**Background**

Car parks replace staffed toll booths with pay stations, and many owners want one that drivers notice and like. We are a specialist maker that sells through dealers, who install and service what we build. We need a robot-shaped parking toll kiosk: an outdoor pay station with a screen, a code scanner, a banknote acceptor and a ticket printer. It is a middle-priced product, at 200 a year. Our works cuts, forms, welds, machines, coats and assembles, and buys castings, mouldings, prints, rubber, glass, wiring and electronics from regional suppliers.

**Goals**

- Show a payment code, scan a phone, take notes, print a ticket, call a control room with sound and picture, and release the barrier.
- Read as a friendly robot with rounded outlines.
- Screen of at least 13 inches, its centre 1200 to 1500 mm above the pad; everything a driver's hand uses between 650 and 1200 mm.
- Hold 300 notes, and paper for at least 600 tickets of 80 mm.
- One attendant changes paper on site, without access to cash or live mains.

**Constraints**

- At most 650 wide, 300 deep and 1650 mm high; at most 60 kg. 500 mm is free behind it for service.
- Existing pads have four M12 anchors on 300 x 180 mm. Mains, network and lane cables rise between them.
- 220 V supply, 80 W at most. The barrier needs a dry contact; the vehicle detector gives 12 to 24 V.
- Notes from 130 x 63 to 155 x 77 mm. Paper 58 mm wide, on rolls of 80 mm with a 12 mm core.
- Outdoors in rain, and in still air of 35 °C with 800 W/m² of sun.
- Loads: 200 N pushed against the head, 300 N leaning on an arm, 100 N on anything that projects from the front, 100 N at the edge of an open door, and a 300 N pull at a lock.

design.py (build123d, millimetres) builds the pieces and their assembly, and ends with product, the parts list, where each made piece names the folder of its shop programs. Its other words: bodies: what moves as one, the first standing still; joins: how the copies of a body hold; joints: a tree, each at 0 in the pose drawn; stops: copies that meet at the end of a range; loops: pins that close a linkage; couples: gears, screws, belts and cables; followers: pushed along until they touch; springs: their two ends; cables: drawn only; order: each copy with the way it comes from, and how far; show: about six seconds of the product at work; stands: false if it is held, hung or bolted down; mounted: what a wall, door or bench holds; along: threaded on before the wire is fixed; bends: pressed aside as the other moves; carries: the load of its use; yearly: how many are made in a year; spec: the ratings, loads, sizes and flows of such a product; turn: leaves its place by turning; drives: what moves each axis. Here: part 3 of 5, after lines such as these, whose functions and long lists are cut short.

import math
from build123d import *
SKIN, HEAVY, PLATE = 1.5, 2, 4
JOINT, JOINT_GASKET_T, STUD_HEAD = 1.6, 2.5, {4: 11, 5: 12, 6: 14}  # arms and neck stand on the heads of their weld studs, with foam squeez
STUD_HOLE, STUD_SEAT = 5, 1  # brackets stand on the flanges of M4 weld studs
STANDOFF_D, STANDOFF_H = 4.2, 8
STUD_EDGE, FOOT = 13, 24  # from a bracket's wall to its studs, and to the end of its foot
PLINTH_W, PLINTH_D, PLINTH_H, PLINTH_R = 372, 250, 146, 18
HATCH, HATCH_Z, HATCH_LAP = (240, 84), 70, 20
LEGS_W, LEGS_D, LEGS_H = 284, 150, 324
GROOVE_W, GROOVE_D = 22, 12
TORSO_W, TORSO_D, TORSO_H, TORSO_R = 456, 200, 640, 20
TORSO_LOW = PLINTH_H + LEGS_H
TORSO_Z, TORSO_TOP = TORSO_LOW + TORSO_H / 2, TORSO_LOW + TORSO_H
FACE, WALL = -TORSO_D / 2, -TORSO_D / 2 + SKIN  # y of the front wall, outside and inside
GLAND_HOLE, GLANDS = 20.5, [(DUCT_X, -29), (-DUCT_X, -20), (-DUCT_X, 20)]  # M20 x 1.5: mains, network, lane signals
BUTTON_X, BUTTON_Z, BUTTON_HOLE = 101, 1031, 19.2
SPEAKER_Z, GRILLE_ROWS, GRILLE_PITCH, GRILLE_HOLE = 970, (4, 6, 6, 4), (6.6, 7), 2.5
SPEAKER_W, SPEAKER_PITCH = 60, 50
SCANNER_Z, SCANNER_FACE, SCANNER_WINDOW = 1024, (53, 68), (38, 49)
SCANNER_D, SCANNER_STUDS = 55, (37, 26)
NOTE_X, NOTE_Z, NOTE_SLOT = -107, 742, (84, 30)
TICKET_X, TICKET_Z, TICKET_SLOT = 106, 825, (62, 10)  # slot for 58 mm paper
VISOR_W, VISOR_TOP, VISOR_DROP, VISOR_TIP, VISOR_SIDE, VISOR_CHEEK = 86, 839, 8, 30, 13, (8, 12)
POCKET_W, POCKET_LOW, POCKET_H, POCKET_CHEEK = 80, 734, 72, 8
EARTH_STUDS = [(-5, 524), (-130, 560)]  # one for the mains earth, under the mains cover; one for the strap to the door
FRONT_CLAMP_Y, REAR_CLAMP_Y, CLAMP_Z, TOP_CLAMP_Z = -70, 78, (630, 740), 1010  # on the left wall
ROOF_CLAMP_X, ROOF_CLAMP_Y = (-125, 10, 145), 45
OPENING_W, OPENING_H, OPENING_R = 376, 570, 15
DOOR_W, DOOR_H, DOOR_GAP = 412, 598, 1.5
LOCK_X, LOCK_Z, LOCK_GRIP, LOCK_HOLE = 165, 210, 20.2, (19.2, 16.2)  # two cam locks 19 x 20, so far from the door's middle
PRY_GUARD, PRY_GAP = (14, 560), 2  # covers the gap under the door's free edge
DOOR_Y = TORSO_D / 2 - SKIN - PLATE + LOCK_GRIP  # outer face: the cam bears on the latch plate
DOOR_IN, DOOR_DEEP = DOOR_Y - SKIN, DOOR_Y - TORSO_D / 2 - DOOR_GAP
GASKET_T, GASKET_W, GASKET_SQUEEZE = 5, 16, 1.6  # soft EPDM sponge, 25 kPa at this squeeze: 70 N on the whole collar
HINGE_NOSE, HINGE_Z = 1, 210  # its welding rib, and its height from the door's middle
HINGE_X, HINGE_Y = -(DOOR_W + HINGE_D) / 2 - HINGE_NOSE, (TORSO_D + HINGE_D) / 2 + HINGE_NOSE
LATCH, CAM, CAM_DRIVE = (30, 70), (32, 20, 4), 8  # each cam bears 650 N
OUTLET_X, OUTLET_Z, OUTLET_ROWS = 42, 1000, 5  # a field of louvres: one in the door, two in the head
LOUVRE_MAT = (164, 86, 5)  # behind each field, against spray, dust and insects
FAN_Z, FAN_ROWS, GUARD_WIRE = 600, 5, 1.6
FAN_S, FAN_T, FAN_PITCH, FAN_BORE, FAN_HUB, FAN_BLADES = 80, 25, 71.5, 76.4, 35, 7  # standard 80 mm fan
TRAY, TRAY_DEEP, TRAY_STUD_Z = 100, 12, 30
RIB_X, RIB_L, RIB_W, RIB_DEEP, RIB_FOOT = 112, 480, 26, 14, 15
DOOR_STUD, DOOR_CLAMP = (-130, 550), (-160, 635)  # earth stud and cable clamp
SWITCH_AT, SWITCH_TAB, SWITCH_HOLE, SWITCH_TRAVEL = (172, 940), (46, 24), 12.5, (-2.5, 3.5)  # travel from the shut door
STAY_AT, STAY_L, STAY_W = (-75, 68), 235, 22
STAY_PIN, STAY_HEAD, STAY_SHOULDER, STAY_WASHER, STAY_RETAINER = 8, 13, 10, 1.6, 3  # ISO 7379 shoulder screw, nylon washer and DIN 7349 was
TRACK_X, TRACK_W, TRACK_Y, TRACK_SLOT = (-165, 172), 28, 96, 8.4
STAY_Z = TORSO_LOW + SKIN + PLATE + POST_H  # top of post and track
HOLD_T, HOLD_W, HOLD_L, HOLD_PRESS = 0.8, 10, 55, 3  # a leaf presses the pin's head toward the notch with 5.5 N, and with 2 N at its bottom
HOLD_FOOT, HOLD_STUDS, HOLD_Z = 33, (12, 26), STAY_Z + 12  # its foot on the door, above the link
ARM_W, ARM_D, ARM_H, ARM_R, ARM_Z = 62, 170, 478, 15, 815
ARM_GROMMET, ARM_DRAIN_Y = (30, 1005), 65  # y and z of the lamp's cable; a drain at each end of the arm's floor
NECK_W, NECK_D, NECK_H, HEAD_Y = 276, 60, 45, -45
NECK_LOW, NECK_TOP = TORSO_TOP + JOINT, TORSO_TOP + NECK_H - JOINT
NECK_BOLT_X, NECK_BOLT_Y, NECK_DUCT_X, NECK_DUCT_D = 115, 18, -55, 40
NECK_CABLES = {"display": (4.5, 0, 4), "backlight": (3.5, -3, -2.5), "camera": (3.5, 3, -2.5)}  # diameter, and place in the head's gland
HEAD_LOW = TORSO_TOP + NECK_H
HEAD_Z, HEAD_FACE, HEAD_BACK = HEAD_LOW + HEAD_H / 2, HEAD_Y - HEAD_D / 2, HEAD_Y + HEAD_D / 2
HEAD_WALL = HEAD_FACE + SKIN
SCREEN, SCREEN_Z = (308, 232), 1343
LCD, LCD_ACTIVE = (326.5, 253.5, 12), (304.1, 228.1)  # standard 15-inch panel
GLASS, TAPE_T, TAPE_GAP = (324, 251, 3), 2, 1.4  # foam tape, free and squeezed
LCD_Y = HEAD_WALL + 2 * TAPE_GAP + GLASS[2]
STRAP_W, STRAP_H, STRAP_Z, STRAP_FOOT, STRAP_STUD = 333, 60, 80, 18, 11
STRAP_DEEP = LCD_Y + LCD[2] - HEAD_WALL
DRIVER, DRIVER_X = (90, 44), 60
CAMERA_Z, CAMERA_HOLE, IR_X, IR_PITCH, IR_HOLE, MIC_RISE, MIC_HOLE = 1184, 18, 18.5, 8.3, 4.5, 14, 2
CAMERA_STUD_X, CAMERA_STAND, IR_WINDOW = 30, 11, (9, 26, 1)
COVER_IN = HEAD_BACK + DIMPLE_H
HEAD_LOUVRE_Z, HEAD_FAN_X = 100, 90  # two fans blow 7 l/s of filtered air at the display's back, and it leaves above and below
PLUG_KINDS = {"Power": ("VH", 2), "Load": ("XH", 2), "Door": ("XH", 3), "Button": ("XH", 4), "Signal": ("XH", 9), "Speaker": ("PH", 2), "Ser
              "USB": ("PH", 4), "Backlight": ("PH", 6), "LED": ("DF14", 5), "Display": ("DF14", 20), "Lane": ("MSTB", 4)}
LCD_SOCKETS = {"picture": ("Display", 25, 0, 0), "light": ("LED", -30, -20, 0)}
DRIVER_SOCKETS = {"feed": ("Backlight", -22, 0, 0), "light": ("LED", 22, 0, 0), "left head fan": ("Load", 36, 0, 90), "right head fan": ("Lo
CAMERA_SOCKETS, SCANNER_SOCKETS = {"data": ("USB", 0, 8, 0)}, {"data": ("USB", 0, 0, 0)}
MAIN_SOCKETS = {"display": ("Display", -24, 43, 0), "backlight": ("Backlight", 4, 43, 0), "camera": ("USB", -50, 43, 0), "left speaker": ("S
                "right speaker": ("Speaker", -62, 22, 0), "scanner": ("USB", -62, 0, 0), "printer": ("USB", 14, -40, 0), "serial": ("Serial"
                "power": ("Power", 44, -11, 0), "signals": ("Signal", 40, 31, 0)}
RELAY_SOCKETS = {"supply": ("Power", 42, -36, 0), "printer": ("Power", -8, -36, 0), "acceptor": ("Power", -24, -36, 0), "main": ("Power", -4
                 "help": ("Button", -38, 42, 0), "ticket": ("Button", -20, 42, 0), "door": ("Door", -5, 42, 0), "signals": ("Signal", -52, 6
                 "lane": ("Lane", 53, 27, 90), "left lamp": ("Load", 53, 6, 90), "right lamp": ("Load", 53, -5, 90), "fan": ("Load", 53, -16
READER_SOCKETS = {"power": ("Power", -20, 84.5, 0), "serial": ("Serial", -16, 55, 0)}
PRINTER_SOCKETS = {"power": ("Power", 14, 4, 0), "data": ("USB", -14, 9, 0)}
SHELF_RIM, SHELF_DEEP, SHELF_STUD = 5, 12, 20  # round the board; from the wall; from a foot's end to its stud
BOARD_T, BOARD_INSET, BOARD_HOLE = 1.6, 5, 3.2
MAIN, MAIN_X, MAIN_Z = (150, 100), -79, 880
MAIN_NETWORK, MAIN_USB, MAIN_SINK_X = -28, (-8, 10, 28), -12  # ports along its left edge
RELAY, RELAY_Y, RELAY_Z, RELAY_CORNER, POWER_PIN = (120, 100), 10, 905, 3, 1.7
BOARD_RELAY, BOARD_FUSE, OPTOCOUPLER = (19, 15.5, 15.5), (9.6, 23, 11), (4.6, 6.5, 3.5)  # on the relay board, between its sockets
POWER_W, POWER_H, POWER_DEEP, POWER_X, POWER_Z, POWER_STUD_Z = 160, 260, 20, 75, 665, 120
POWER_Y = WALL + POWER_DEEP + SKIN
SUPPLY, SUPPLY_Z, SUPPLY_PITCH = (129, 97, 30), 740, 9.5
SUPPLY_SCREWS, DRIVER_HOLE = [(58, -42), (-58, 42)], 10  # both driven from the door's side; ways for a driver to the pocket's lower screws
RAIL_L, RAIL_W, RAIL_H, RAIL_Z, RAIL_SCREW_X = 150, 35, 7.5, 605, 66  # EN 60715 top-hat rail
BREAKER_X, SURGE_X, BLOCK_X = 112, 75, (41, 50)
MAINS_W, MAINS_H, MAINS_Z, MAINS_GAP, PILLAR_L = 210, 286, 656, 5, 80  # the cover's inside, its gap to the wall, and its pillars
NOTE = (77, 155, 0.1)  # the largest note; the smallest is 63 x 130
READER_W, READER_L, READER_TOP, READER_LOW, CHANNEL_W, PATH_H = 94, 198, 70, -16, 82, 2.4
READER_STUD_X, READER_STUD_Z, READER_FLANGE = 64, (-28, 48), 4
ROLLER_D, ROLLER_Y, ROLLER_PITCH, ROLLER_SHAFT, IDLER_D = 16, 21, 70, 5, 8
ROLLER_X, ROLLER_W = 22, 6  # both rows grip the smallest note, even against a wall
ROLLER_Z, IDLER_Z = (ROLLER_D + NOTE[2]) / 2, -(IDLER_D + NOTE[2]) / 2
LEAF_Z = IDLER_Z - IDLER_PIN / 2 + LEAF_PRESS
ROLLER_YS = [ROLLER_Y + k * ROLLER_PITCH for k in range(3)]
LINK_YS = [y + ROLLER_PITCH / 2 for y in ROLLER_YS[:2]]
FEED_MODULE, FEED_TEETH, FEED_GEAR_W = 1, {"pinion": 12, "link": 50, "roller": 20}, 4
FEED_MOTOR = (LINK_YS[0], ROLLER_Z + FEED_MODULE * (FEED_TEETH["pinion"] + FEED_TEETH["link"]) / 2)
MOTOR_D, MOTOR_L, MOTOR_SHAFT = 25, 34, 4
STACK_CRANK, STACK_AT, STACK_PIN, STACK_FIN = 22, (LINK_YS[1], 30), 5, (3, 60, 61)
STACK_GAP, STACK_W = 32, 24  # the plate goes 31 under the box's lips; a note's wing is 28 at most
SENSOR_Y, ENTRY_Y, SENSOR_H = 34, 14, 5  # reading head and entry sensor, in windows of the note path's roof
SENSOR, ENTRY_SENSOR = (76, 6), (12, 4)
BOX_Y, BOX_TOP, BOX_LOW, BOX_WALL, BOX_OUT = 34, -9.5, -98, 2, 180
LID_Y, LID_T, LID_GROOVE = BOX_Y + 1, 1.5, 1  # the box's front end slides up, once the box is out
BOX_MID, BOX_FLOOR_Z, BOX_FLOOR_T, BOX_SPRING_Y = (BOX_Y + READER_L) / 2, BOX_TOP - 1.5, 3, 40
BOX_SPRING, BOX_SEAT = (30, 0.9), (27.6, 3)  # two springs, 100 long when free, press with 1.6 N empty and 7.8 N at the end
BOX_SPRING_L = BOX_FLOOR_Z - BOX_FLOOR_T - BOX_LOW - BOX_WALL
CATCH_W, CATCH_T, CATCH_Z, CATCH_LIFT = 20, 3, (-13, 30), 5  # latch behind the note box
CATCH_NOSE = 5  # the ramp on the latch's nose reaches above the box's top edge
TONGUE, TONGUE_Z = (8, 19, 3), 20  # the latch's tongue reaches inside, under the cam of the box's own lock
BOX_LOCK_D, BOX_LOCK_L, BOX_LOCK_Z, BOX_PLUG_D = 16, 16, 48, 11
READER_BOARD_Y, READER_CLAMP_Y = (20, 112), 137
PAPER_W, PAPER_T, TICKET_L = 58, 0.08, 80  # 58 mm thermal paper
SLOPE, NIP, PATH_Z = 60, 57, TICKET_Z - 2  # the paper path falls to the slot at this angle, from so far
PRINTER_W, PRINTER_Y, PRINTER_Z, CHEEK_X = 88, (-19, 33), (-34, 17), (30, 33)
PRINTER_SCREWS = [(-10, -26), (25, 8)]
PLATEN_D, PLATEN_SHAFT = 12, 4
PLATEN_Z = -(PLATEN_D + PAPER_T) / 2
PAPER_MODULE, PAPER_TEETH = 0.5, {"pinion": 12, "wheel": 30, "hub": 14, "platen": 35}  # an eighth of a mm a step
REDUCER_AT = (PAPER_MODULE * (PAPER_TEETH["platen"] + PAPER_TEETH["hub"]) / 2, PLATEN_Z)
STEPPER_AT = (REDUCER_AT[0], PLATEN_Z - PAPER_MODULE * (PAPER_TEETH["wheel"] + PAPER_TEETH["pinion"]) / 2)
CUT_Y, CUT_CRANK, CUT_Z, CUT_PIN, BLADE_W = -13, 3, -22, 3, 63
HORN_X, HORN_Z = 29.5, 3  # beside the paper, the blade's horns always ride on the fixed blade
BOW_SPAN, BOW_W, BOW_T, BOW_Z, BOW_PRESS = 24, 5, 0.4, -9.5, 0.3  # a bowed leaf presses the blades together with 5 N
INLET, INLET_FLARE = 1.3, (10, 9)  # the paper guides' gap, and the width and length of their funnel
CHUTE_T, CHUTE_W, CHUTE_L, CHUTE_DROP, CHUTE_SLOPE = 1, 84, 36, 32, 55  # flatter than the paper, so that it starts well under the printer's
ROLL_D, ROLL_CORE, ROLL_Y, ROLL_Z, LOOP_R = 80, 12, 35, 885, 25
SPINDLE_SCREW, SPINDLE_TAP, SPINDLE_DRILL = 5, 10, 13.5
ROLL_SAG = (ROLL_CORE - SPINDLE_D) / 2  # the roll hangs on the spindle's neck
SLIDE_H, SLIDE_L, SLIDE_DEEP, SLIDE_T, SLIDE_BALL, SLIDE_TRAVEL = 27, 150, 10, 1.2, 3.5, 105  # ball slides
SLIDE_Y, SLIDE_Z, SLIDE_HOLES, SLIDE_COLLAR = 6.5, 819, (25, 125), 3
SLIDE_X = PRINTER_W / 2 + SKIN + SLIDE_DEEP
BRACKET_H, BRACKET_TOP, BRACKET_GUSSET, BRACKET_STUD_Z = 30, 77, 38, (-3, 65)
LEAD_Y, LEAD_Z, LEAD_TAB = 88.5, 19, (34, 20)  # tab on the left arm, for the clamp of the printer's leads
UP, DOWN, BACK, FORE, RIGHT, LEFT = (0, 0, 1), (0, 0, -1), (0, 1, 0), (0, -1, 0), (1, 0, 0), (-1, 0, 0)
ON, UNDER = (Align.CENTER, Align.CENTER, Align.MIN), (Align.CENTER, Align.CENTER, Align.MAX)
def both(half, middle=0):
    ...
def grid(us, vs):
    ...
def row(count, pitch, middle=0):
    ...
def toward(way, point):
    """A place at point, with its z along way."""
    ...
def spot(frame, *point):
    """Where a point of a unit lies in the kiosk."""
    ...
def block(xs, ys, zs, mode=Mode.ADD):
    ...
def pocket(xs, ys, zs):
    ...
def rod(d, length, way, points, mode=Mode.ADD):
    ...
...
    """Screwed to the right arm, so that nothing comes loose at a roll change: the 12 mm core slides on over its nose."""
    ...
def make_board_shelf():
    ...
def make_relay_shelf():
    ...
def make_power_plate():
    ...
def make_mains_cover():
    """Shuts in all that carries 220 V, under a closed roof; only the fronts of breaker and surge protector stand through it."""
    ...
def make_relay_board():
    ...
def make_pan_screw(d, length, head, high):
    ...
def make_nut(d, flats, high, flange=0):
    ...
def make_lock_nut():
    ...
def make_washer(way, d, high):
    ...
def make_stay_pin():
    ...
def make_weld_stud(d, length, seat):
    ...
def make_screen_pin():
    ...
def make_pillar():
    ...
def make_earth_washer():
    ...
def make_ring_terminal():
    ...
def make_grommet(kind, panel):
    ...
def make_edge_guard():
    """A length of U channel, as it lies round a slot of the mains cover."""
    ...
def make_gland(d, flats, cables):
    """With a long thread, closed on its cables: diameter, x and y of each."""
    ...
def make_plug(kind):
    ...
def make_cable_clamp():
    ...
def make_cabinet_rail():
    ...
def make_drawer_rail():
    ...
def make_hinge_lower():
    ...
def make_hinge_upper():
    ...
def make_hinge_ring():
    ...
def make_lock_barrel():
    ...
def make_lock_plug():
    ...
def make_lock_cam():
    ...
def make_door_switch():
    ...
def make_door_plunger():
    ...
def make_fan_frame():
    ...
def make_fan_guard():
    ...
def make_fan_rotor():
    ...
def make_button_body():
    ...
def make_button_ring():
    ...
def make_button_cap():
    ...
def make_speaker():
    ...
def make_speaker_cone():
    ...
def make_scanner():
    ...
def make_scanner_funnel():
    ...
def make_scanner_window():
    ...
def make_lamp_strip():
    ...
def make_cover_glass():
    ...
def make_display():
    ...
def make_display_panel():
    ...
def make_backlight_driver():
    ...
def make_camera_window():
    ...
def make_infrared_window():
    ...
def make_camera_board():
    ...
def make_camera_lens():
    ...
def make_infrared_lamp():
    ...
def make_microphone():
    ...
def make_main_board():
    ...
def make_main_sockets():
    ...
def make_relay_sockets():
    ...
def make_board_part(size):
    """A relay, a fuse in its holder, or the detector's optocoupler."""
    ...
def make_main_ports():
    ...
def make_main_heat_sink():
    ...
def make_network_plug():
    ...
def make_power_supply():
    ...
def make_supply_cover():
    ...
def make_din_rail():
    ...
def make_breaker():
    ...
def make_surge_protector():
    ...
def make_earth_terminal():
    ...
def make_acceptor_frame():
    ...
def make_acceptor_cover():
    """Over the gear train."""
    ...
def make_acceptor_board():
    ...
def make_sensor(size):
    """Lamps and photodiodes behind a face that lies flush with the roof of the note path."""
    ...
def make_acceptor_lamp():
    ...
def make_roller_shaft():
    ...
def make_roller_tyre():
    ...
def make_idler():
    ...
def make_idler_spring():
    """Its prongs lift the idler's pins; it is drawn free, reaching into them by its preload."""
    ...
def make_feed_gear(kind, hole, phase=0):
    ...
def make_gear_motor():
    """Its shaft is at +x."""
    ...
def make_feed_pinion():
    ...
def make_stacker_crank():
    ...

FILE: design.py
def make_stacker_plate():
    y, z = STACK_AT
    with BuildPart() as part:
        with BuildSketch(Plane.XY.offset(2)):
            with Locations((0, BOX_MID)):
                RectangleRounded(STACK_W, NOTE[1] - 20, 5)
        extrude(amount=3)
        with BuildSketch(Plane.YZ):
            with Locations((y, 5)):
                Rectangle(*STACK_FIN[1:], align=(Align.CENTER, Align.MIN))
            with Locations((y, z + STACK_CRANK)):
                SlotCenterToCenter(2 * STACK_CRANK + 1, STACK_PIN + 0.1, mode=Mode.SUBTRACT)
        extrude(amount=STACK_FIN[0] / 2, both=True)
    return part.part


def make_note_box():
    c, bottom = CHANNEL_W / 2, BOX_LOW + BOX_WALL
    with BuildPart() as part:
        block(both(c + 0.8), (BOX_Y + 0.1, READER_L), (BOX_LOW, BOX_TOP))
        block(both(c + 3.5), (BOX_Y + 0.1, READER_L), (BOX_TOP - 3, BOX_TOP))
        pocket(both(c - 1.2), (BOX_Y, READER_L - BOX_WALL), (bottom, BOX_FLOOR_Z))
        pocket(both(STACK_GAP / 2), (BOX_Y, READER_L - BOX_WALL), (BOX_FLOOR_Z, BOX_TOP))
        pocket(both(c - 1.2), (BOX_Y, LID_Y), (bottom, BOX_TOP))
        pocket(both(c - 1.2 + LID_GROOVE), (LID_Y - 0.1, LID_Y + LID_T + 0.1), (bottom, BOX_TOP))  # grooves of the lid
        rod(*BOX_SEAT, UP, [(0, y, bottom) for y in both(BOX_SPRING_Y, BOX_MID)])
        block(both(25), (READER_L, READER_L + 8), both(2, BOX_TOP - 25))  # grip
    return part.part


def make_box_lid():
    """With it out, the whole stack is drawn out lengthwise. In the acceptor, the frame above keeps it shut."""
    with BuildPart() as part:
        block(both(CHANNEL_W / 2 - 1.3 + LID_GROOVE), (LID_Y, LID_Y + LID_T), (BOX_LOW + BOX_WALL, BOX_TOP))
        block(both(15), (LID_Y - 3, LID_Y), both(1.5, BOX_LOW / 2))  # thumb rib
    return part.part


def make_box_lock_barrel():
    with BuildPart() as part:
        Cylinder(BOX_LOCK_D / 2, BOX_LOCK_L, align=UNDER)
        Cylinder(BOX_LOCK_D / 2 + 2, 2.5, align=ON)
        chamfer(part.edges().group_by(Axis.Z)[-1], 1)
        Hole(BOX_PLUG_D / 2 + 0.05)
    return part.part


def make_box_lock_plug():
    """Its cam stands over the latch's tongue, until the cash key turns it aside."""
    reach = BOX_LOCK_Z - TONGUE_Z - TONGUE[2] - 0.3
    with BuildPart() as part:
        rod(BOX_PLUG_D, BOX_LOCK_L + 2.6, DOWN, [(0, 0, 2.5)])
        pocket(both(1.15), both(3.4), (-10, 3))  # keyway
        with BuildSketch(Plane.XY.offset(-BOX_LOCK_L - 0.1)):
            with Locations((0, (BOX_LOCK_D / 2 - reach) / 2)):
                SlotOverall(reach + BOX_LOCK_D / 2, BOX_LOCK_D, rotation=90)
        extrude(amount=-2)
    return part.part


def make_box_latch():
    y = READER_L + 0.1
    with BuildPart() as part:
        block(both(CATCH_W / 2), (y, y + CATCH_T), CATCH_Z)
        block(both(CATCH_W / 2), (y, y + CATCH_NOSE), (CATCH_Z[0], CATCH_Z[0] + CATCH_NOSE))  # nose
        chamfer(part.edges().filter_by(Axis.X).group_by(Axis.Z)[0].sort_by(Axis.Y)[-1], CATCH_NOSE - 0.3)  # the box lifts it on its way in
        block(both(CATCH_W / 2), (y, y + 8), (20, CATCH_Z[1]))  # thumb piece
        block(both(TONGUE[0] / 2), (y - TONGUE[1], y), (TONGUE_Z, TONGUE_Z + TONGUE[2]))
    return part.part


def make_note_floor():
    with BuildPart() as part:
        block(both(CHANNEL_W / 2 - 1.5), (LID_Y + LID_T + 0.4, READER_L - BOX_WALL - 0.3), (BOX_FLOOR_Z - BOX_FLOOR_T, BOX_FLOOR_Z))
        rod(*BOX_SEAT, DOWN, [(0, y, BOX_FLOOR_Z - BOX_FLOOR_T) for y in both(BOX_SPRING_Y, BOX_MID)])
    return part.part


def make_coil(d, wire, length):
    with BuildPart() as part:
        Cylinder(d / 2, length, align=ON)
        Hole(d / 2 - wire)
    return part.part


def make_banknote():
    with BuildPart() as part:
        Box(*NOTE)
    return part.part


# ---------------------------------------------------------------- bought: ticket printer
def make_printer_frame():
    x, (inner, outer), (low, top) = PRINTER_W / 2, CHEEK_X, PRINTER_Z
    with BuildPart() as part:
        block(both(x), PRINTER_Y, PRINTER_Z)
        pocket(both(inner), (PRINTER_Y[0] + 1.5, PRINTER_Y[1]), (low + 2, top - 1.5))
        for s in (-1, 1):
            pocket((s * outer, s * (x - 4)), (PRINTER_Y[0] + 1.5, PRINTER_Y[1]), (low + 2, top - 1.5))
        pocket(both(inner), (PRINTER_Y[0], CUT_Y), both(1.5))  # exit
        pocket(both(BLADE_W / 2 + 0.1), (CUT_Y - 1.4, CUT_Y), (low + 2, 10))  # the blade's grooves
        pocket(both(BLADE_W / 2), (CUT_Y, CUT_Y + 1), (0.5, 10))  # seat of the fixed blade
        with BuildSketch(Plane.YZ):  # paper guides
            for s in (-1, 1):
                face = [(12, INLET / 2), (PRINTER_Y[1] - INLET_FLARE[1], INLET / 2), (PRINTER_Y[1], INLET_FLARE[0] / 2)]
                Polygon(*[(y, s * z) for y, z in face + [(y, z + 1.5) for y, z in face[::-1]]][::s], align=None)
        extrude(amount=inner, both=True)
        block(both(6), (CUT_Y + 4, 11), (low + 2, CUT_Z - 5))  # seat of the cutter's motor
        bore(PLATEN_SHAFT + 0.1, 2 * outer, RIGHT, [(-outer, 0, PLATEN_Z)])
        bore(3, outer - inner, RIGHT, [(inner, *STEPPER_AT)])
        rod(2.5, x - outer - 1, RIGHT, [(outer, *REDUCER_AT)])
        for way in (RIGHT, LEFT):
            bore(3, 4, way, [(way[0] * (x - 4), *p) for p in PRINTER_SCREWS])
        bore(7, 2, UP, [(-18, 25, low)])  # motor leads
    return part.part


def make_printer_board():
    with BuildPart() as part:
        block(both(36), (-3, PRINTER_Y[1]), (0, BOARD_T))
        headers(PRINTER_SOCKETS, BOARD_T)
    return part.part


def make_print_head():
    with BuildPart() as part:
        block(both(CHEEK_X[0]), (-6, 10), (PAPER_T / 2, 4))
        chamfer(part.edges().filter_by(Axis.X).group_by(Axis.Z)[0], 1)
    return part.part


def make_platen():
    with BuildPart() as part:
        rod(PLATEN_D, 2 * CHEEK_X[0] - 0.4, RIGHT, [(0.2 - CHEEK_X[0], 0, 0)])
        rod(PLATEN_SHAFT, 2 * CHEEK_X[1] + 3, RIGHT, [(-CHEEK_X[1], 0, 0)])
    return part.part


def paper_gear(kind, layer, phase):
    with BuildSketch(Plane.YZ.offset(CHEEK_X[1] + 0.2 + 3.3 * layer)) as wheel:
        add(gear(PAPER_MODULE, PAPER_TEETH[kind], phase))
    extrude(wheel.sketch, amount=3.3 if kind == "hub" else 3)


def make_platen_gear():
    with BuildPart() as part:
        paper_gear("platen", 0, 0)
        bore(PLATEN_SHAFT, PRINTER_W / 2, RIGHT, [(0, 0, 0)])
    return part.part


def make_reducer_gear():
    with BuildPart() as part:
        paper_gear("hub", 0, 180 + 180 / PAPER_TEETH["hub"])
        paper_gear("wheel", 1, 270)
        bore(2.6, PRINTER_W / 2, RIGHT, [(0, 0, 0)])
    return part.part


def make_stepper():
    with BuildPart() as part:
        rod(18, 14, LEFT, [(CHEEK_X[0], 0, 0)])
        bore(2.1, 12, LEFT, [(CHEEK_X[0], 0, 0)])
    return part.part


def make_stepper_pinion():
    with BuildPart() as part:
        paper_gear("pinion", 1, 90 + 180 / PAPER_TEETH["pinion"])
        rod(2, 20, RIGHT, [(CHEEK_X[0] - 11.9, 0, 0)])
    return part.part


def make_fixed_blade():
    with BuildPart() as part:
        with BuildSketch(Plane.YZ):
            Polygon((CUT_Y, 0.5), (CUT_Y + 1, 1), (CUT_Y + 1, 10), (CUT_Y, 10), align=None)
        extrude(amount=BLADE_W / 2, both=True)
    return part.part


def make_cutter_blade():
    """A vee that shears the paper from both edges inward."""
    low = CUT_Z - CUT_CRANK - 4
    with BuildPart() as part:
        with BuildSketch(Plane.XZ.offset(-CUT_Y)):
            with Locations((0, low)):
                Rectangle(BLADE_W, HORN_Z - low, align=(Align.CENTER, Align.MIN))
            with Locations((0, CUT_Z - CUT_CRANK)):
                SlotCenterToCenter(2 * CUT_CRANK + 1, CUT_PIN + 0.1, mode=Mode.SUBTRACT)
        extrude(amount=1)
        with BuildSketch(Plane.XZ.offset(-CUT_Y)):
            Polygon((-HORN_X, -0.6), (0, -4), (HORN_X, -0.6), (HORN_X, 2 * HORN_Z), (-HORN_X, 2 * HORN_Z), align=None)
        extrude(amount=2, dir=(0, -1, -1), mode=Mode.SUBTRACT)  # bevel
    return part.part


def make_cutter_spring():
    """Stands on the frame's front wall; it is drawn free, reaching into the blade by its preload."""
    wall, crown = PRINTER_Y[0] + 1.5, CUT_Y - 1 + BOW_PRESS - BOW_T
    with BuildPart() as part:
        with BuildSketch(Plane.XY.offset(BOW_Z)):
            add(strip([(-BOW_SPAN / 2 - 4, wall), (-BOW_SPAN / 2, wall), (-2, crown), (2, crown), (BOW_SPAN / 2, wall), (BOW_SPAN / 2 + 4, wall)], BOW_T, [3] * 4))
        extrude(amount=BOW_W / 2, both=True)
    return part.part


def make_cutter_motor():
    with BuildPart() as part:
        block(both(6), (0, 9), both(5))
        rod(12, 15, BACK, [(0, 9, 0)])
        block(both(6), (0, 24), both(5), Mode.INTERSECT)
        bore(3.1, 8, BACK, [(0, 0, 0)])
    return part.part


def make_cutter_crank():
    with BuildPart() as part:
        rod(2 * CUT_CRANK + CUT_PIN, 3.4, FORE, [(0, -0.2, 0)])
        rod(3, 8.1, BACK, [(0, -0.2, 0)])
        rod(CUT_PIN, 2.2, FORE, [(0, -3.6, -CUT_CRANK)])
    return part.part


def make_ticket():
    with BuildPart() as part:
        Box(PAPER_W, TICKET_L, PAPER_T, align=(Align.CENTER, Align.MIN, Align.CENTER))
    return part.part


def make_paper_roll():
    """The roll, with the loop of paper that leads to the printer."""
    _, y, z = spot(PRINTER, 0, CUT_Y + 0.5 + TICKET_L, 0)
    start, heading = Vector(y - ROLL_Y, z - ROLL_Z + ROLL_SAG), Vector(1, 0).rotate(Axis.Z, SLOPE)
    centre = start + heading.rotate(Axis.Z, -90) * LOOP_R
    side = (-centre).normalized().rotate(Axis.Z, math.degrees(math.acos((LOOP_R - ROLL_D / 2 + 0.5) / centre.length)))
    with BuildPart() as part:
        with BuildSketch(Plane.YZ):
            with BuildLine():
                TangentArc(start, centre + side * LOOP_R, tangent=heading)
                Line(centre + side * LOOP_R, side * (ROLL_D / 2 - 0.5))
            trace(line_width=PAPER_T)
            Circle(ROLL_D / 2)
            Circle(ROLL_CORE / 2, mode=Mode.SUBTRACT)
        extrude(amount=PAPER_W / 2, both=True)
    return part.part


# ---------------------------------------------------------------- places
HALVES = [Rot(0, 0, a) for a in (0, 180)]
ARMS = [Pos(0, 0, ARM_Z) * Rot(0, a, 0) * Pos(TORSO_W / 2 + JOINT, 0, 0) for a in (0, 180)]
ARM_RIMS = [h * ARMS[0] for h in HALVES]  # both with their drains down
DOOR = Pos(0, DOOR_IN, TORSO_Z) * REARWARD
HINGES = [Pos(HINGE_X, HINGE_Y, z) for z in both(HINGE_Z, TORSO_Z)]
LOCKS = [Pos(LOCK_X, DOOR_Y, z) * REARWARD for z in both(LOCK_Z, TORSO_Z)]
HEAD_FANS = ("left head fan", "right head fan")
INLETS = {"fan": (0, DOOR_IN, FAN_Z), **{name: (x, COVER_IN, HEAD_Z) for name, x in zip(HEAD_FANS, both(HEAD_FAN_X))}}  # behind each fan's louvres
FANS = {name: Pos(x, y - TRAY_DEEP - SKIN - FAN_T, z) * REARWARD for name, (x, y, z) in INLETS.items()}
SWITCH = Pos(SWITCH_AT[0], TORSO_D / 2 - 2 * SKIN, SWITCH_AT[1]) * REARWARD
STAY_PINS = [Pos(x, y, STAY_Z) for x, y in (STAY_AT, (stay_pin(0), TRACK_Y))]
STAY_SEAT = STAY_WASHER + PLATE - STAY_SHOULDER  # where the pins' shoulders end, under the tops of post and track
BUTTONS = [Pos(x, FACE, BUTTON_Z) * FORWARD for x in both(BUTTON_X)]
SPEAKERS = [Pos(x, WALL, SPEAKER_Z) * FORWARD * Rot(0, 0, angle) for x, angle in zip(both(BUTTON_X), (0, -90))]
SCANNER = Pos(0, WALL, SCANNER_Z) * FORWARD
DISPLAY = Pos(0, LCD_Y, SCREEN_Z) * REARWARD
DRIVER_AT = Pos(DRIVER_X, HEAD_WALL + STRAP_DEEP + STANDOFF_H, SCREEN_Z - STRAP_Z) * REARWARD
CAMERA = Pos(0, HEAD_WALL + CAMERA_STAND, CAMERA_Z) * REARWARD
HEAD_COVER = Pos(0, COVER_IN, HEAD_Z) * REARWARD
SIDE = SKIN - TORSO_W / 2  # x of the left wall, inside
MAIN_SHELF, RELAY_SHELF = Pos(MAIN_X, WALL, MAIN_Z), Plane((SIDE, RELAY_Y, RELAY_Z), x_dir=UP, z_dir=BACK).location
MAIN_AT = MAIN_SHELF * Pos(0, SHELF_DEEP + STANDOFF_H, 0) * REARWARD
RELAY_AT = Plane((SIDE + SHELF_DEEP + STANDOFF_H, RELAY_Y, RELAY_Z), x_dir=BACK, z_dir=RIGHT).location
MAINS_AT = Pos(POWER_X, WALL, MAINS_Z)
SUPPLY_AT = Pos(POWER_X, POWER_Y, SUPPLY_Z) * REARWARD * Rot(0, 0, 180)
PRINTER_BOARD = PRINTER * Pos(0, 0, PRINTER_Z[0]) * Rot(0, 180, 0)
RAILS = [Pos(TICKET_X, WALL + SLIDE_Y, SLIDE_Z) * Rot(0, a, 0) * Pos(PRINTER_W / 2 + SKIN, 0, 0) for a in (0, 180)]
ROLL = Pos(TICKET_X, ROLL_Y, ROLL_Z - ROLL_SAG)
BOX_LOCK = ACCEPTOR * Pos(0, READER_L, BOX_LOCK_Z) * REARWARD
CUTTER = PRINTER * Pos(0, CUT_Y + 4, CUT_Z)

MOTOR_X = (CHANNEL_W - MOTOR_L) / 2
ROLLERS = [ACCEPTOR * Pos(0, y, ROLLER_Z) for y in ROLLER_YS]
IDLERS = [ACCEPTOR * Pos(x, y, IDLER_Z) for y in ROLLER_YS for x in both(ROLLER_X)]
HEAD_SPRING_L = PRINTER_Z[1] - 1.5 - 4


def on_rail(x):
    return Pos(x, POWER_Y, RAIL_Z) * REARWARD


def facing(way, y, points, x=0, z=0):
    """Places on an upright face at y, pointing along way."""
    return [toward(way, (x + u, y, z + v)) for u, v in points]


def upright(way, z, points, y=0):
    return [toward(way, (u, y + v, z)) for u, v in points]


def clamp_at(point, out, run):
    """A cable clamp that stands out from a face; its cables run along run."""
    return Plane(point, x_dir=out, z_dir=run).location


def raised(places, by):
    return [p * Pos(0, 0, by) for p in places]


def all_of(places):
    return [p for some in places.values() for p in some]


# Small parts, by what they hold
STUDS_M4 = {"acceptor": facing(BACK, WALL, grid(both(READER_STUD_X), READER_STUD_Z), NOTE_X, NOTE_Z),
            "slides": facing(BACK, WALL, grid(both(SLIDE_X + STUD_EDGE), BRACKET_STUD_Z), TICKET_X, SLIDE_Z),
            "main": [MAIN_SHELF * p for p in facing(BACK, 0, shelf_studs(*MAIN))],
            "relay": [RELAY_SHELF * p for p in facing(BACK, 0, shelf_studs(*RELAY[::-1]))],
            "earth": facing(BACK, WALL, EARTH_STUDS),
            "speakers": [p for x in both(BUTTON_X) for p in facing(BACK, WALL, grid(both(SPEAKER_PITCH / 2), both(SPEAKER_PITCH / 2)), x, SPEAKER_Z)],
            "scanner": facing(BACK, WALL, grid(*map(both, SCANNER_STUDS)), 0, SCANNER_Z),
            "straps": facing(BACK, HEAD_WALL, grid(both(STRAP_W / 2 + STRAP_STUD), both(STRAP_Z)), 0, SCREEN_Z),
            **{name: facing(FORE, y, TRAY_STUDS, x, z) for name, (x, y, z) in INLETS.items()},
            "stay spring": facing(FORE, DOOR_IN, grid(HOLD_STUD_X, [HOLD_Z])),
            "door earth": facing(FORE, DOOR_IN, [DOOR_STUD]),
            "power": facing(BACK, WALL, POWER_STUDS, POWER_X, POWER_Z)}
CAMERA_STUDS = facing(BACK, HEAD_WALL, grid(both(CAMERA_STUD_X), [CAMERA_Z]))
NUT_SEATS = {"acceptor": READER_FLANGE, "earth": 2.8, "door earth": 2.8, "speakers": 3, "scanner": 3, "stay spring": STUD_SEAT + HOLD_T, "camera": CAMERA_STAND + BOARD_T}
NUTS_M4 = {use: raised(studs, NUT_SEATS.get(use, STUD_SEAT + SKIN)) for use, studs in (STUDS_M4 | {"camera": CAMERA_STUDS}).items()}
PILLARS = NUTS_M4.pop("power")
STUDS_M5 = {side: [arm * toward(LEFT, (0, y, z)) for y, z in ARM_SCREWS] for side, arm in zip(("right", "left"), ARMS)}
STUDS_M6 = {"torso": upright(DOWN, NECK_LOW, NECK_BOLTS, HEAD_Y), "head": upright(UP, NECK_TOP, NECK_BOLTS, HEAD_Y)}
CLINCH_M4 = {"hatch": facing(FORE, PLINTH_D / 2 - HEAVY, HATCH_SCREWS, 0, HATCH_Z),
             "cover": facing(FORE, HEAD_BACK - SKIN, LUGS, 0, HEAD_Z),
             **{name: facing(BACK, y - TRAY_DEEP, FAN_SCREWS, x, z) for name, (x, y, z) in INLETS.items()},
             "power": facing(FORE, POWER_Y - SKIN, grid(both(RAIL_SCREW_X), [RAIL_Z]), POWER_X) + facing(FORE, POWER_Y - SKIN, SUPPLY_SCREWS, POWER_X, SUPPLY_Z)}
WELD_NUTS = {"plinth": upright(UP, PLINTH_H + PLATE, LEG_BOLTS), "torso": upright(DOWN, TORSO_LOW - PLATE, LEG_BOLTS)}
BOLTS_M8 = {"plinth": upright(DOWN, PLINTH_H - HEAVY - PLATE, LEG_BOLTS), "torso": upright(UP, TORSO_LOW + SKIN + PLATE, LEG_BOLTS)}
COVER_SCREWS = {"hatch": facing(BACK, PLINTH_D / 2 + SKIN, HATCH_SCREWS, 0, HATCH_Z), "cover": facing(BACK, HEAD_BACK + SKIN, LUGS, 0, HEAD_Z)}
STANDOFFS = {use: [frame * Pos(x, y, -STANDOFF_H) for x, y in board_holes(size)] for use, frame, size in (("main", MAIN_AT, MAIN), ("relay", RELAY_AT, RELAY), ("driver", DRIVER_AT, DRIVER))}
SCREWS_M3 = {**{use: raised(places, STANDOFF_H + BOARD_T) for use, places in STANDOFFS.items()},
             **{side: [PRINTER * toward(way, (way[0] * (PRINTER_W / 2 + SKIN), *p)) for p in PRINTER_SCREWS] for side, way in (("right", RIGHT), ("left", LEFT))}}
SLIDE_SCREWS = {f"{side} {use}": [rail * toward(way, (x, y, 0)) for y in SLIDE_HOLES] for side, rail in zip(("right", "left"), RAILS)
                for use, way, x in (("arm", LEFT, -SKIN), ("bracket", RIGHT, SLIDE_DEEP + SKIN))}
GUARD_SCREWS = {name: [fan * toward(DOWN, (x, y, -GUARD_WIRE)) for x, y in FAN_SCREWS] for name, fan in FANS.items()}
HOOD_SCREWS = [toward(BACK, (x, WALL + CHUTE_T * (z == CHUTE_SCREW_Z), z)) for x, z in FRONT_SCREWS]
TERMINALS = [*[Pos(x, WALL + 2, z) * REARWARD * Rot(0, 0, angle) for (x, z), angle in zip(EARTH_STUDS, (180, 0))],
             Pos(DOOR_STUD[0], DOOR_IN - 2, DOOR_STUD[1]) * FORWARD * Rot(0, 0, 90)]
CLAMPS = {"wall": [clamp_at((SIDE, y, z), RIGHT, UP) for y, z in grid((FRONT_CLAMP_Y, REAR_CLAMP_Y), CLAMP_Z) + [(REAR_CLAMP_Y, TOP_CLAMP_Z)]],
          "roof": [clamp_at((x, ROOF_CLAMP_Y, TORSO_TOP - SKIN), DOWN, RIGHT) for x in ROOF_CLAMP_X],
          "acceptor": [ACCEPTOR * clamp_at((0, READER_CLAMP_Y, READER_TOP), UP, RIGHT)],
          "printer": [clamp_at((TICKET_X - (PRINTER_W + LEAD_TAB[1]) / 2 - SKIN, WALL + LEAD_Y, SLIDE_Z + LEAD_Z), UP, RIGHT)],
          "door": [clamp_at((DOOR_CLAMP[0], DOOR_IN, DOOR_CLAMP[1]), FORE, UP)]}

# What carries sockets, the face that they stand on, and the plug in each
BOARDS = {"Main sockets-1": (MAIN_AT * Pos(0, 0, BOARD_T), MAIN_SOCKETS), "Relay sockets-1": (RELAY_AT * Pos(0, 0, BOARD_T), RELAY_SOCKETS),
          "Display-1": (DISPLAY * Pos(0, 0, LCD[2]), LCD_SOCKETS), "Backlight driver-1": (DRIVER_AT * Pos(0, 0, BOARD_T), DRIVER_SOCKETS),
          "Camera board-1": (CAMERA * Pos(0, 0, BOARD_T), CAMERA_SOCKETS), "Scanner-1": (Pos(0, WALL + SCANNER_D, SCANNER_Z) * REARWARD, SCANNER_SOCKETS),
          "Acceptor board-1": (ACCEPTOR * Pos(0, 0, READER_TOP + BOARD_T), READER_SOCKETS), "Printer board-1": (PRINTER_BOARD * Pos(0, 0, BOARD_T), PRINTER_SOCKETS)}
PLUGS = {kind: {board: [face * Pos(x, y, 1) * Rot(0, 0, angle) for its, x, y, angle in sockets.values() if its == kind] for board, (face, sockets) in BOARDS.items()}
         for kind in PLUG_KINDS}
NETWORK_PLUG = MAIN_AT * Pos(MAIN[0] / 2 + 2, MAIN_NETWORK, BOARD_T + 7) * Rot(0, 0, 90)


def copies(part, places):
    return [p * part for p in places]


if __name__ == "__main__":
    assembly = Compound(children=[
        Pos(0, -PLINTH_D / 2, 0) * make_plinth_front(),  # Plinth front-1
        Pos(0, PLINTH_D / 2, 0) * make_plinth_back(),  # Plinth back-1
        *copies(make_plinth_half(), HALVES),  # Plinth half
        Pos(0, 0, PLINTH_H - HEAVY - PLATE) * make_plinth_deck(),  # Plinth deck-1
        make_anchor_plate(),  # Anchor plate-1
        Pos(0, PLINTH_D / 2, HATCH_Z) * make_access_cover(),  # Access cover-1
        *copies(make_leg(), [Pos(0, 0, PLINTH_H + PLATE) * h for h in HALVES]),  # Leg
        *copies(make_leg_web(), [h * Pos(0, GROOVE_D - LEGS_D / 2, PLINTH_H + PLATE) for h in HALVES]),  # Leg web
        *copies(make_leg_flange(), [Pos(0, 0, PLINTH_H), Pos(0, 0, TORSO_LOW - PLATE)]),  # Leg flange

        Pos(0, FACE, TORSO_Z) * make_torso_front(),  # Torso front-1
        Pos(0, 0, TORSO_Z) * make_torso_rim(),  # Torso rim-1
        Pos(0, TORSO_D / 2, TORSO_Z) * make_torso_frame(),  # Torso frame-1
        Pos(0, TORSO_D / 2 - SKIN, TORSO_Z) * make_door_collar(),  # Door collar-1
        Pos(0, 0, TORSO_LOW + SKIN) * make_floor_plate(),  # Floor plate-1
        Pos(0, HEAD_Y, TORSO_TOP - SKIN - PLATE) * make_roof_plate(),  # Roof plate-1
        *copies(make_latch_plate(), [Pos(OPENING_W / 2 - SKIN, TORSO_D / 2 - SKIN, z) for z in both(LOCK_Z, TORSO_Z)]),  # Latch plate
        Pos(DOOR_W / 2 + PRY_GAP, TORSO_D / 2, TORSO_Z) * make_pry_guard(),  # Pry guard-1
        *copies(make_hinge_plate(), [Pos(SIDE, TORSO_D / 2 - SKIN, z) for z in both(HINGE_Z, TORSO_Z)]),  # Hinge plate
        Pos(SWITCH_AT[0], TORSO_D / 2 - SKIN, SWITCH_AT[1]) * make_switch_tab(),  # Switch tab-1
        Pos(NOTE_X, FACE, NOTE_Z) * make_note_hood(),  # Note hood-1
        Pos(TICKET_X, FACE, VISOR_TOP) * make_receipt_hood(),  # Receipt hood-1
        Pos(TICKET_X, FACE, POCKET_LOW) * make_receipt_pocket(),  # Receipt pocket-1
        *copies(make_button_body(), BUTTONS),  # Button body
        *copies(make_button_ring(), BUTTONS),  # Button ring
        *copies(make_button_cap(), BUTTONS),  # Button cap
        *copies(make_nut(19, 22, 3), raised(BUTTONS, -SKIN - 3) + raised(LOCKS, -SKIN - PLATE - 3)),  # Panel nut
        *copies(make_speaker(), SPEAKERS),  # Speaker
        *copies(make_speaker_cone(), SPEAKERS),  # Speaker cone
        Pos(0, WALL, SCANNER_Z) * REARWARD * make_scanner_gasket(),  # Scanner gasket-1
        SCANNER * make_scanner(),  # Scanner-1
        SCANNER * make_scanner_funnel(),  # Scanner funnel-1
        SCANNER * make_scanner_window(),  # Scanner window-1

        DOOR * make_door(),  # Door-1
        Pos(RIB_X, DOOR_IN, TORSO_Z) * HALVES[1] * make_door_stiffener(),  # Door stiffener-1
        *copies(make_hinge_bar(), [Pos(SKIN - DOOR_W / 2, DOOR_IN - SKIN, z) for z in both(HINGE_Z, TORSO_Z)]),  # Hinge bar
        *copies(make_lock_plate(), raised(LOCKS, -SKIN - PLATE)),  # Lock plate
        DOOR * Pos(0, 0, -GASKET_T) * make_door_gasket(),  # Door gasket-1
        *copies(make_louvre_mat(), raised([DOOR * Pos(0, OUTLET_Z - TORSO_Z), *(HEAD_COVER * Pos(0, z) for z in both(HEAD_LOUVRE_Z))], -LOUVRE_MAT[2])),  # Louvre mat
        *copies(make_fan_tray(), [Pos(at) * HALVES[1] for at in INLETS.values()]),  # Fan tray
        *copies(make_filter_mat(), [Pos(at) * FORWARD for at in INLETS.values()]),  # Filter mat
        *copies(make_fan_frame(), FANS.values()),  # Fan frame
        *copies(make_fan_rotor(), FANS.values()),  # Fan rotor
        *copies(make_fan_guard(), [fan * Rot(180, 0, 0) for fan in FANS.values()]),  # Fan guard
        STAY_PINS[0] * make_stay_post(),  # Stay post-1
        Pos(0, DOOR_IN, STAY_Z) * make_stay_track(),  # Stay track-1
        Pos(HOLD_ROOT, DOOR_IN, HOLD_Z) * make_stay_spring(),  # Stay spring-1
        STAY_PINS[0] * Pos(0, 0, STAY_WASHER) * Rot(0, 0, math.degrees(math.asin((TRACK_Y - STAY_AT[1]) / STAY_L))) * make_stay_link(),  # Stay link-1
        *copies(make_stay_pin(), raised(STAY_PINS, STAY_SEAT)),  # Stay pin
        *copies(make_washer(8.4, 16, STAY_WASHER), STAY_PINS),  # Stay washer
        *copies(make_washer(6.4, 17, STAY_RETAINER), raised(STAY_PINS, STAY_SEAT - STAY_RETAINER)),  # Stay retainer
        *copies(make_lock_nut(), [p * Pos(0, 0, STAY_SEAT - STAY_RETAINER) * Rot(180, 0, 0) for p in STAY_PINS]),  # Stay nut
        *copies(make_hinge_lower(), HINGES),  # Hinge lower half
        *copies(make_hinge_ring(), HINGES),  # Hinge ring
        *copies(make_hinge_upper(), HINGES),  # Hinge upper half
        *copies(make_lock_barrel(), LOCKS),  # Lock barrel
        *copies(make_lock_plug(), LOCKS),  # Lock plug
        *copies(make_lock_cam(), LOCKS),  # Lock cam
        *copies(make_pan_screw(5, 6, 9.5, 3.7), [lock * toward(DOWN, (0, 0, -LOCK_GRIP - CAM[2])) for lock in LOCKS]),  # Lock screw
        SWITCH * make_door_switch(),  # Door switch-1
        SWITCH * make_door_plunger(),  # Door plunger-1
        SWITCH * Pos(0, 0, SKIN) * make_nut(12, 14, 2.5),  # Switch nut-1

        *copies(make_arm_front(), [a * Pos(0, -ARM_D / 2, 0) for a in ARMS]),  # Arm front
        *copies(make_arm_rim(), ARM_RIMS),  # Arm rim
        *copies(make_arm_frame(), ARMS),  # Arm frame
        *copies(make_arm_back(), [a * Pos(0, ARM_D / 2, 0) for a in ARMS]),  # Arm back
        *copies(make_arm_gasket(), [a * Pos(-(JOINT + JOINT_GASKET_T) / 2, 0, 0) * Rot(0, 90, 0) for a in ARMS]),  # Arm gasket
        *copies(make_diffuser(), [a * p for a in ARMS for p in facing(BACK, SKIN - ARM_D / 2, DOT_PLACES)]),  # Diffuser
        *copies(make_dot(), [a * p for a in ARMS for p in facing(FORE, SKIN - ARM_D / 2, DOT_PLACES)]),  # Dot
        *copies(make_lamp_strip(), [a * Pos(ARM_W / 2, ARM_D / 2 - SKIN, 0) for a in ARMS]),  # Lamp strip

        *copies(make_neck_wall(), [Pos(0, HEAD_Y, NECK_LOW) * h for h in HALVES]),  # Neck wall
        *copies(make_neck_flange(), [Pos(0, HEAD_Y, NECK_LOW), Pos(0, HEAD_Y, NECK_TOP - PLATE)]),  # Neck flange
        *copies(make_neck_gasket(), [Pos(0, HEAD_Y, TORSO_TOP), Pos(0, HEAD_Y, HEAD_LOW - JOINT_GASKET_T)]),  # Neck gasket
        Pos(0, HEAD_FACE, HEAD_Z) * make_head_front(),  # Head front-1
        Pos(0, HEAD_Y, HEAD_Z) * make_head_rim(),  # Head rim-1
        Pos(0, HEAD_Y, HEAD_LOW + SKIN) * make_head_plate(),  # Head plate-1
        Pos(0, HEAD_BACK, HEAD_Z) * make_head_frame(),  # Head frame-1
        Pos(0, HEAD_BACK, HEAD_Z) * REARWARD * make_cover_gasket(),  # Cover gasket-1
        HEAD_COVER * make_head_cover(),  # Head cover-1
        *copies(make_screen_tape(), [DISPLAY * Pos(0, 0, z) for z in (-2 * TAPE_GAP - GLASS[2], -TAPE_GAP)]),  # Screen tape
        DISPLAY * Pos(0, 0, -TAPE_GAP - GLASS[2]) * make_cover_glass(),  # Cover glass-1
        *copies(make_screen_pin(), facing(BACK, HEAD_WALL, SCREEN_PINS, 0, SCREEN_Z)),  # Screen pin
        DISPLAY * make_display(),  # Display-1
        DISPLAY * make_display_panel(),  # Display panel-1
        *copies(make_screen_strap(), [Pos(0, HEAD_WALL, z) for z in both(STRAP_Z, SCREEN_Z)]),  # Screen strap
        DRIVER_AT * make_backlight_driver(),  # Backlight driver-1
        CAMERA * Pos(0, 0, -CAMERA_STAND) * make_camera_window(),  # Camera window-1
        *copies(make_infrared_window(), [CAMERA * Pos(x, 0, -CAMERA_STAND) for x in both(IR_X)]),  # Infrared window
        CAMERA * make_camera_board(),  # Camera board-1
        CAMERA * make_camera_lens(),  # Camera lens-1
        *copies(make_infrared_lamp(), [CAMERA * Pos(x, y) for x, y in grid(both(IR_X), row(3, IR_PITCH))]),  # Infrared lamp
        CAMERA * Pos(0, MIC_RISE) * make_microphone(),  # Microphone-1

        MAIN_SHELF * make_board_shelf(),  # Board shelf-1
        MAIN_AT * make_main_board(),  # Main board-1
        MAIN_AT * make_main_sockets(),  # Main sockets-1
        MAIN_AT * make_main_ports(),  # Main ports-1
        MAIN_AT * make_main_heat_sink(),  # Main heat sink-1
        RELAY_SHELF * make_relay_shelf(),  # Relay shelf-1
        RELAY_AT * make_relay_board(),  # Relay board-1
        RELAY_AT * make_relay_sockets(),  # Relay sockets-1
        *copies(make_board_part(BOARD_RELAY), [RELAY_AT * Pos(33, y, BOARD_T) for y in row(3, 21, 6)]),  # Board relay
        *copies(make_board_part(BOARD_FUSE), [RELAY_AT * Pos(x, -14, BOARD_T) for x in row(5, 12, -14)]),  # Board fuse
        RELAY_AT * Pos(14, 27, BOARD_T) * make_board_part(OPTOCOUPLER),  # Optocoupler-1
        Pos(POWER_X, WALL, POWER_Z) * make_power_plate(),  # Power plate-1
        SUPPLY_AT * make_power_supply(),  # Power supply-1
        SUPPLY_AT * make_supply_cover(),  # Supply cover-1
        on_rail(POWER_X) * make_din_rail(),  # DIN rail-1
        on_rail(BREAKER_X) * make_breaker(),  # Breaker-1
        on_rail(SURGE_X) * make_surge_protector(),  # Surge protector-1
        *copies(make_earth_terminal(), [on_rail(x) for x in BLOCK_X]),  # Earth terminal
        *copies(make_pillar(), PILLARS),  # Pillar
        MAINS_AT * make_mains_cover(),  # Mains cover-1
        *copies(make_edge_guard(), [MAINS_AT * slot.location for slot in CABLE_SLOTS]),  # Edge guard

        ACCEPTOR * REARWARD * make_acceptor_gasket(),  # Acceptor gasket-1
        ACCEPTOR * make_acceptor_frame(),  # Acceptor frame-1
        ACCEPTOR * make_acceptor_cover(),  # Acceptor cover-1
        ACCEPTOR * make_acceptor_board(),  # Acceptor board-1
        ACCEPTOR * Pos(0, SENSOR_Y, PATH_H / 2) * make_sensor(SENSOR),  # Note sensor-1
        ACCEPTOR * Pos(0, ENTRY_Y, PATH_H / 2) * make_sensor(ENTRY_SENSOR),  # Entry sensor-1
        ACCEPTOR * make_acceptor_lamp(),  # Acceptor lamp-1
        *copies(make_roller_shaft(), ROLLERS),  # Roller shaft
        *copies(make_roller_tyre(), [r * Pos(x, 0, 0) for r in ROLLERS for x in both(ROLLER_X)]),  # Roller tyre
        *copies(make_idler(), IDLERS),  # Idler
        *copies(make_idler_spring(), raised(IDLERS, LEAF_Z - IDLER_Z)),  # Idler spring
        *copies(make_feed_gear("roller", ROLLER_SHAFT), ROLLERS),  # Roller gear
        *copies(make_feed_gear("link", ROLLER_SHAFT + 0.1, 180 / FEED_TEETH["link"]), [ACCEPTOR * Pos(0, y, ROLLER_Z) for y in LINK_YS]),  # Link gear
        ACCEPTOR * Pos(MOTOR_X, *FEED_MOTOR) * make_gear_motor(),  # Feed motor-1
        ACCEPTOR * Pos(0, *FEED_MOTOR) * make_feed_pinion(),  # Feed pinion-1
        ACCEPTOR * Pos(MOTOR_X, *STACK_AT) * HALVES[1] * make_gear_motor(),  # Stacker motor-1
        ACCEPTOR * Pos(0, *STACK_AT) * make_stacker_crank(),  # Stacker crank-1
        ACCEPTOR * make_stacker_plate(),  # Stacker plate-1
        ACCEPTOR * make_note_box(),  # Note box-1
        ACCEPTOR * make_box_lid(),  # Box lid-1
        ACCEPTOR * make_box_latch(),  # Box latch-1
        BOX_LOCK * make_box_lock_barrel(),  # Box lock barrel-1
        BOX_LOCK * make_box_lock_plug(),  # Box lock plug-1
        ACCEPTOR * make_note_floor(),  # Note floor-1
        *copies(make_coil(*BOX_SPRING, BOX_SPRING_L), [ACCEPTOR * Pos(0, y, BOX_LOW + BOX_WALL) for y in both(BOX_SPRING_Y, BOX_MID)]),  # Box spring
        ACCEPTOR * Pos(0, BOX_MID, 0) * make_banknote(),  # Banknote-1

        Pos(TICKET_X + SLIDE_X, WALL, SLIDE_Z) * make_right_slide_bracket(),  # Right slide bracket-1
        Pos(TICKET_X - SLIDE_X, WALL, SLIDE_Z) * make_left_slide_bracket(),  # Left slide bracket-1
        *copies(make_cabinet_rail(), RAILS),  # Cabinet rail
        *copies(make_drawer_rail(), RAILS),  # Drawer rail
        Pos(TICKET_X + PRINTER_W / 2, WALL, SLIDE_Z) * make_right_printer_arm(),  # Right printer arm-1
        Pos(TICKET_X - PRINTER_W / 2, WALL, SLIDE_Z) * make_left_printer_arm(),  # Left printer arm-1
        Pos(TICKET_X, WALL, CHUTE_Z) * make_paper_chute(),  # Paper chute-1

        toward(LEFT, (TICKET_X + PRINTER_W / 2, ROLL_Y, ROLL_Z)) * make_roll_spindle(),  # Roll spindle-1
        toward(RIGHT, (TICKET_X + PRINTER_W / 2 + SKIN, ROLL_Y, ROLL_Z)) * make_pan_screw(SPINDLE_SCREW, 10, 9.5, 3.7),  # Spindle screw-1
        ROLL * make_paper_roll(),  # Paper roll-1
        PRINTER * make_printer_frame(),  # Printer frame-1
        PRINTER_BOARD * make_printer_board(),  # Printer board-1
        PRINTER * make_print_head(),  # Print head-1
        *copies(make_coil(6, 0.6, HEAD_SPRING_L), [PRINTER * Pos(x, 2, 4) for x in both(18)]),  # Head spring
        PRINTER * Pos(0, 0, PLATEN_Z) * make_platen(),  # Platen-1
        PRINTER * Pos(0, 0, PLATEN_Z) * make_platen_gear(),  # Platen gear-1
        PRINTER * Pos(0, *REDUCER_AT) * make_reducer_gear(),  # Reducer gear-1
        PRINTER * Pos(0, *STEPPER_AT) * make_stepper(),  # Paper stepper-1
        PRINTER * Pos(0, *STEPPER_AT) * make_stepper_pinion(),  # Stepper pinion-1
        PRINTER * make_fixed_blade(),  # Fixed blade-1
        PRINTER * make_cutter_blade(),  # Cutter blade-1
        PRINTER * make_cutter_spring(),  # Cutter spring-1
        CUTTER * make_cutter_motor(),  # Cutter motor-1
        CUTTER * make_cutter_crank(),  # Cutter crank-1
        PRINTER * Pos(0, CUT_Y + 0.1, 0) * make_ticket(),  # Ticket-1

        *copies(make_plug("Power"), all_of(PLUGS["Power"])),  # Power plug
        *copies(make_plug("Load"), all_of(PLUGS["Load"])),  # Load plug
        *copies(make_plug("Door"), all_of(PLUGS["Door"])),  # Door plug
        *copies(make_plug("Button"), all_of(PLUGS["Button"])),  # Button plug
        *copies(make_plug("Signal"), all_of(PLUGS["Signal"])),  # Signal plug
        *copies(make_plug("Speaker"), all_of(PLUGS["Speaker"])),  # Speaker plug
        *copies(make_plug("Serial"), all_of(PLUGS["Serial"])),  # Serial plug
        *copies(make_plug("USB"), all_of(PLUGS["USB"])),  # USB plug
        *copies(make_plug("Backlight"), all_of(PLUGS["Backlight"])),  # Backlight plug
        *copies(make_plug("LED"), all_of(PLUGS["LED"])),  # LED plug
        *copies(make_plug("Display"), all_of(PLUGS["Display"])),  # Display plug
        *copies(make_plug("Lane"), all_of(PLUGS["Lane"])),  # Lane plug
        NETWORK_PLUG * make_network_plug(),  # Network plug-1
        *copies(make_gland(20, 24, [(8, 0, 0)]), upright(UP, TORSO_LOW + SKIN + PLATE, GLANDS)),  # Gland
        *copies(make_nut(20, 26, 6), upright(DOWN, TORSO_LOW, GLANDS)),  # Gland nut
        Pos(NECK_DUCT_X, HEAD_Y, HEAD_LOW + SKIN + PLATE) * make_gland(25, 30, NECK_CABLES.values()),  # Head gland-1
        toward(DOWN, (NECK_DUCT_X, HEAD_Y, HEAD_LOW)) * make_nut(25, 32, 6),  # Head gland nut-1
        Pos(NECK_DUCT_X, HEAD_Y, TORSO_TOP) * make_grommet("neck", SKIN),  # Neck grommet-1
        *copies(make_grommet("arm", SKIN), [toward(way, (way[0] * TORSO_W / 2, *ARM_GROMMET)) for way in (RIGHT, LEFT)]),  # Arm grommet
        *copies(make_cable_clamp(), all_of(CLAMPS)),  # Cable clamp
        *copies(make_earth_washer(), STUDS_M4["earth"] + STUDS_M4["door earth"]),  # Earth washer
        *copies(make_ring_terminal(), TERMINALS),  # Ring terminal
        *copies(make_weld_stud(4, 10, STUD_SEAT), all_of(STUDS_M4)),  # Stud M4
        *copies(make_nut(4, 7, 4.6, 10), all_of(NUTS_M4)),  # Flange nut M4
        *copies(make_weld_stud(4, 20, STUD_SEAT), CAMERA_STUDS),  # Camera stud
        *copies(make_washer(4.3, 8, CAMERA_STAND - STUD_SEAT), raised(CAMERA_STUDS, STUD_SEAT)),  # Camera spacer
        *copies(make_weld_stud(5, 12, JOINT), all_of(STUDS_M5)),  # Stud M5
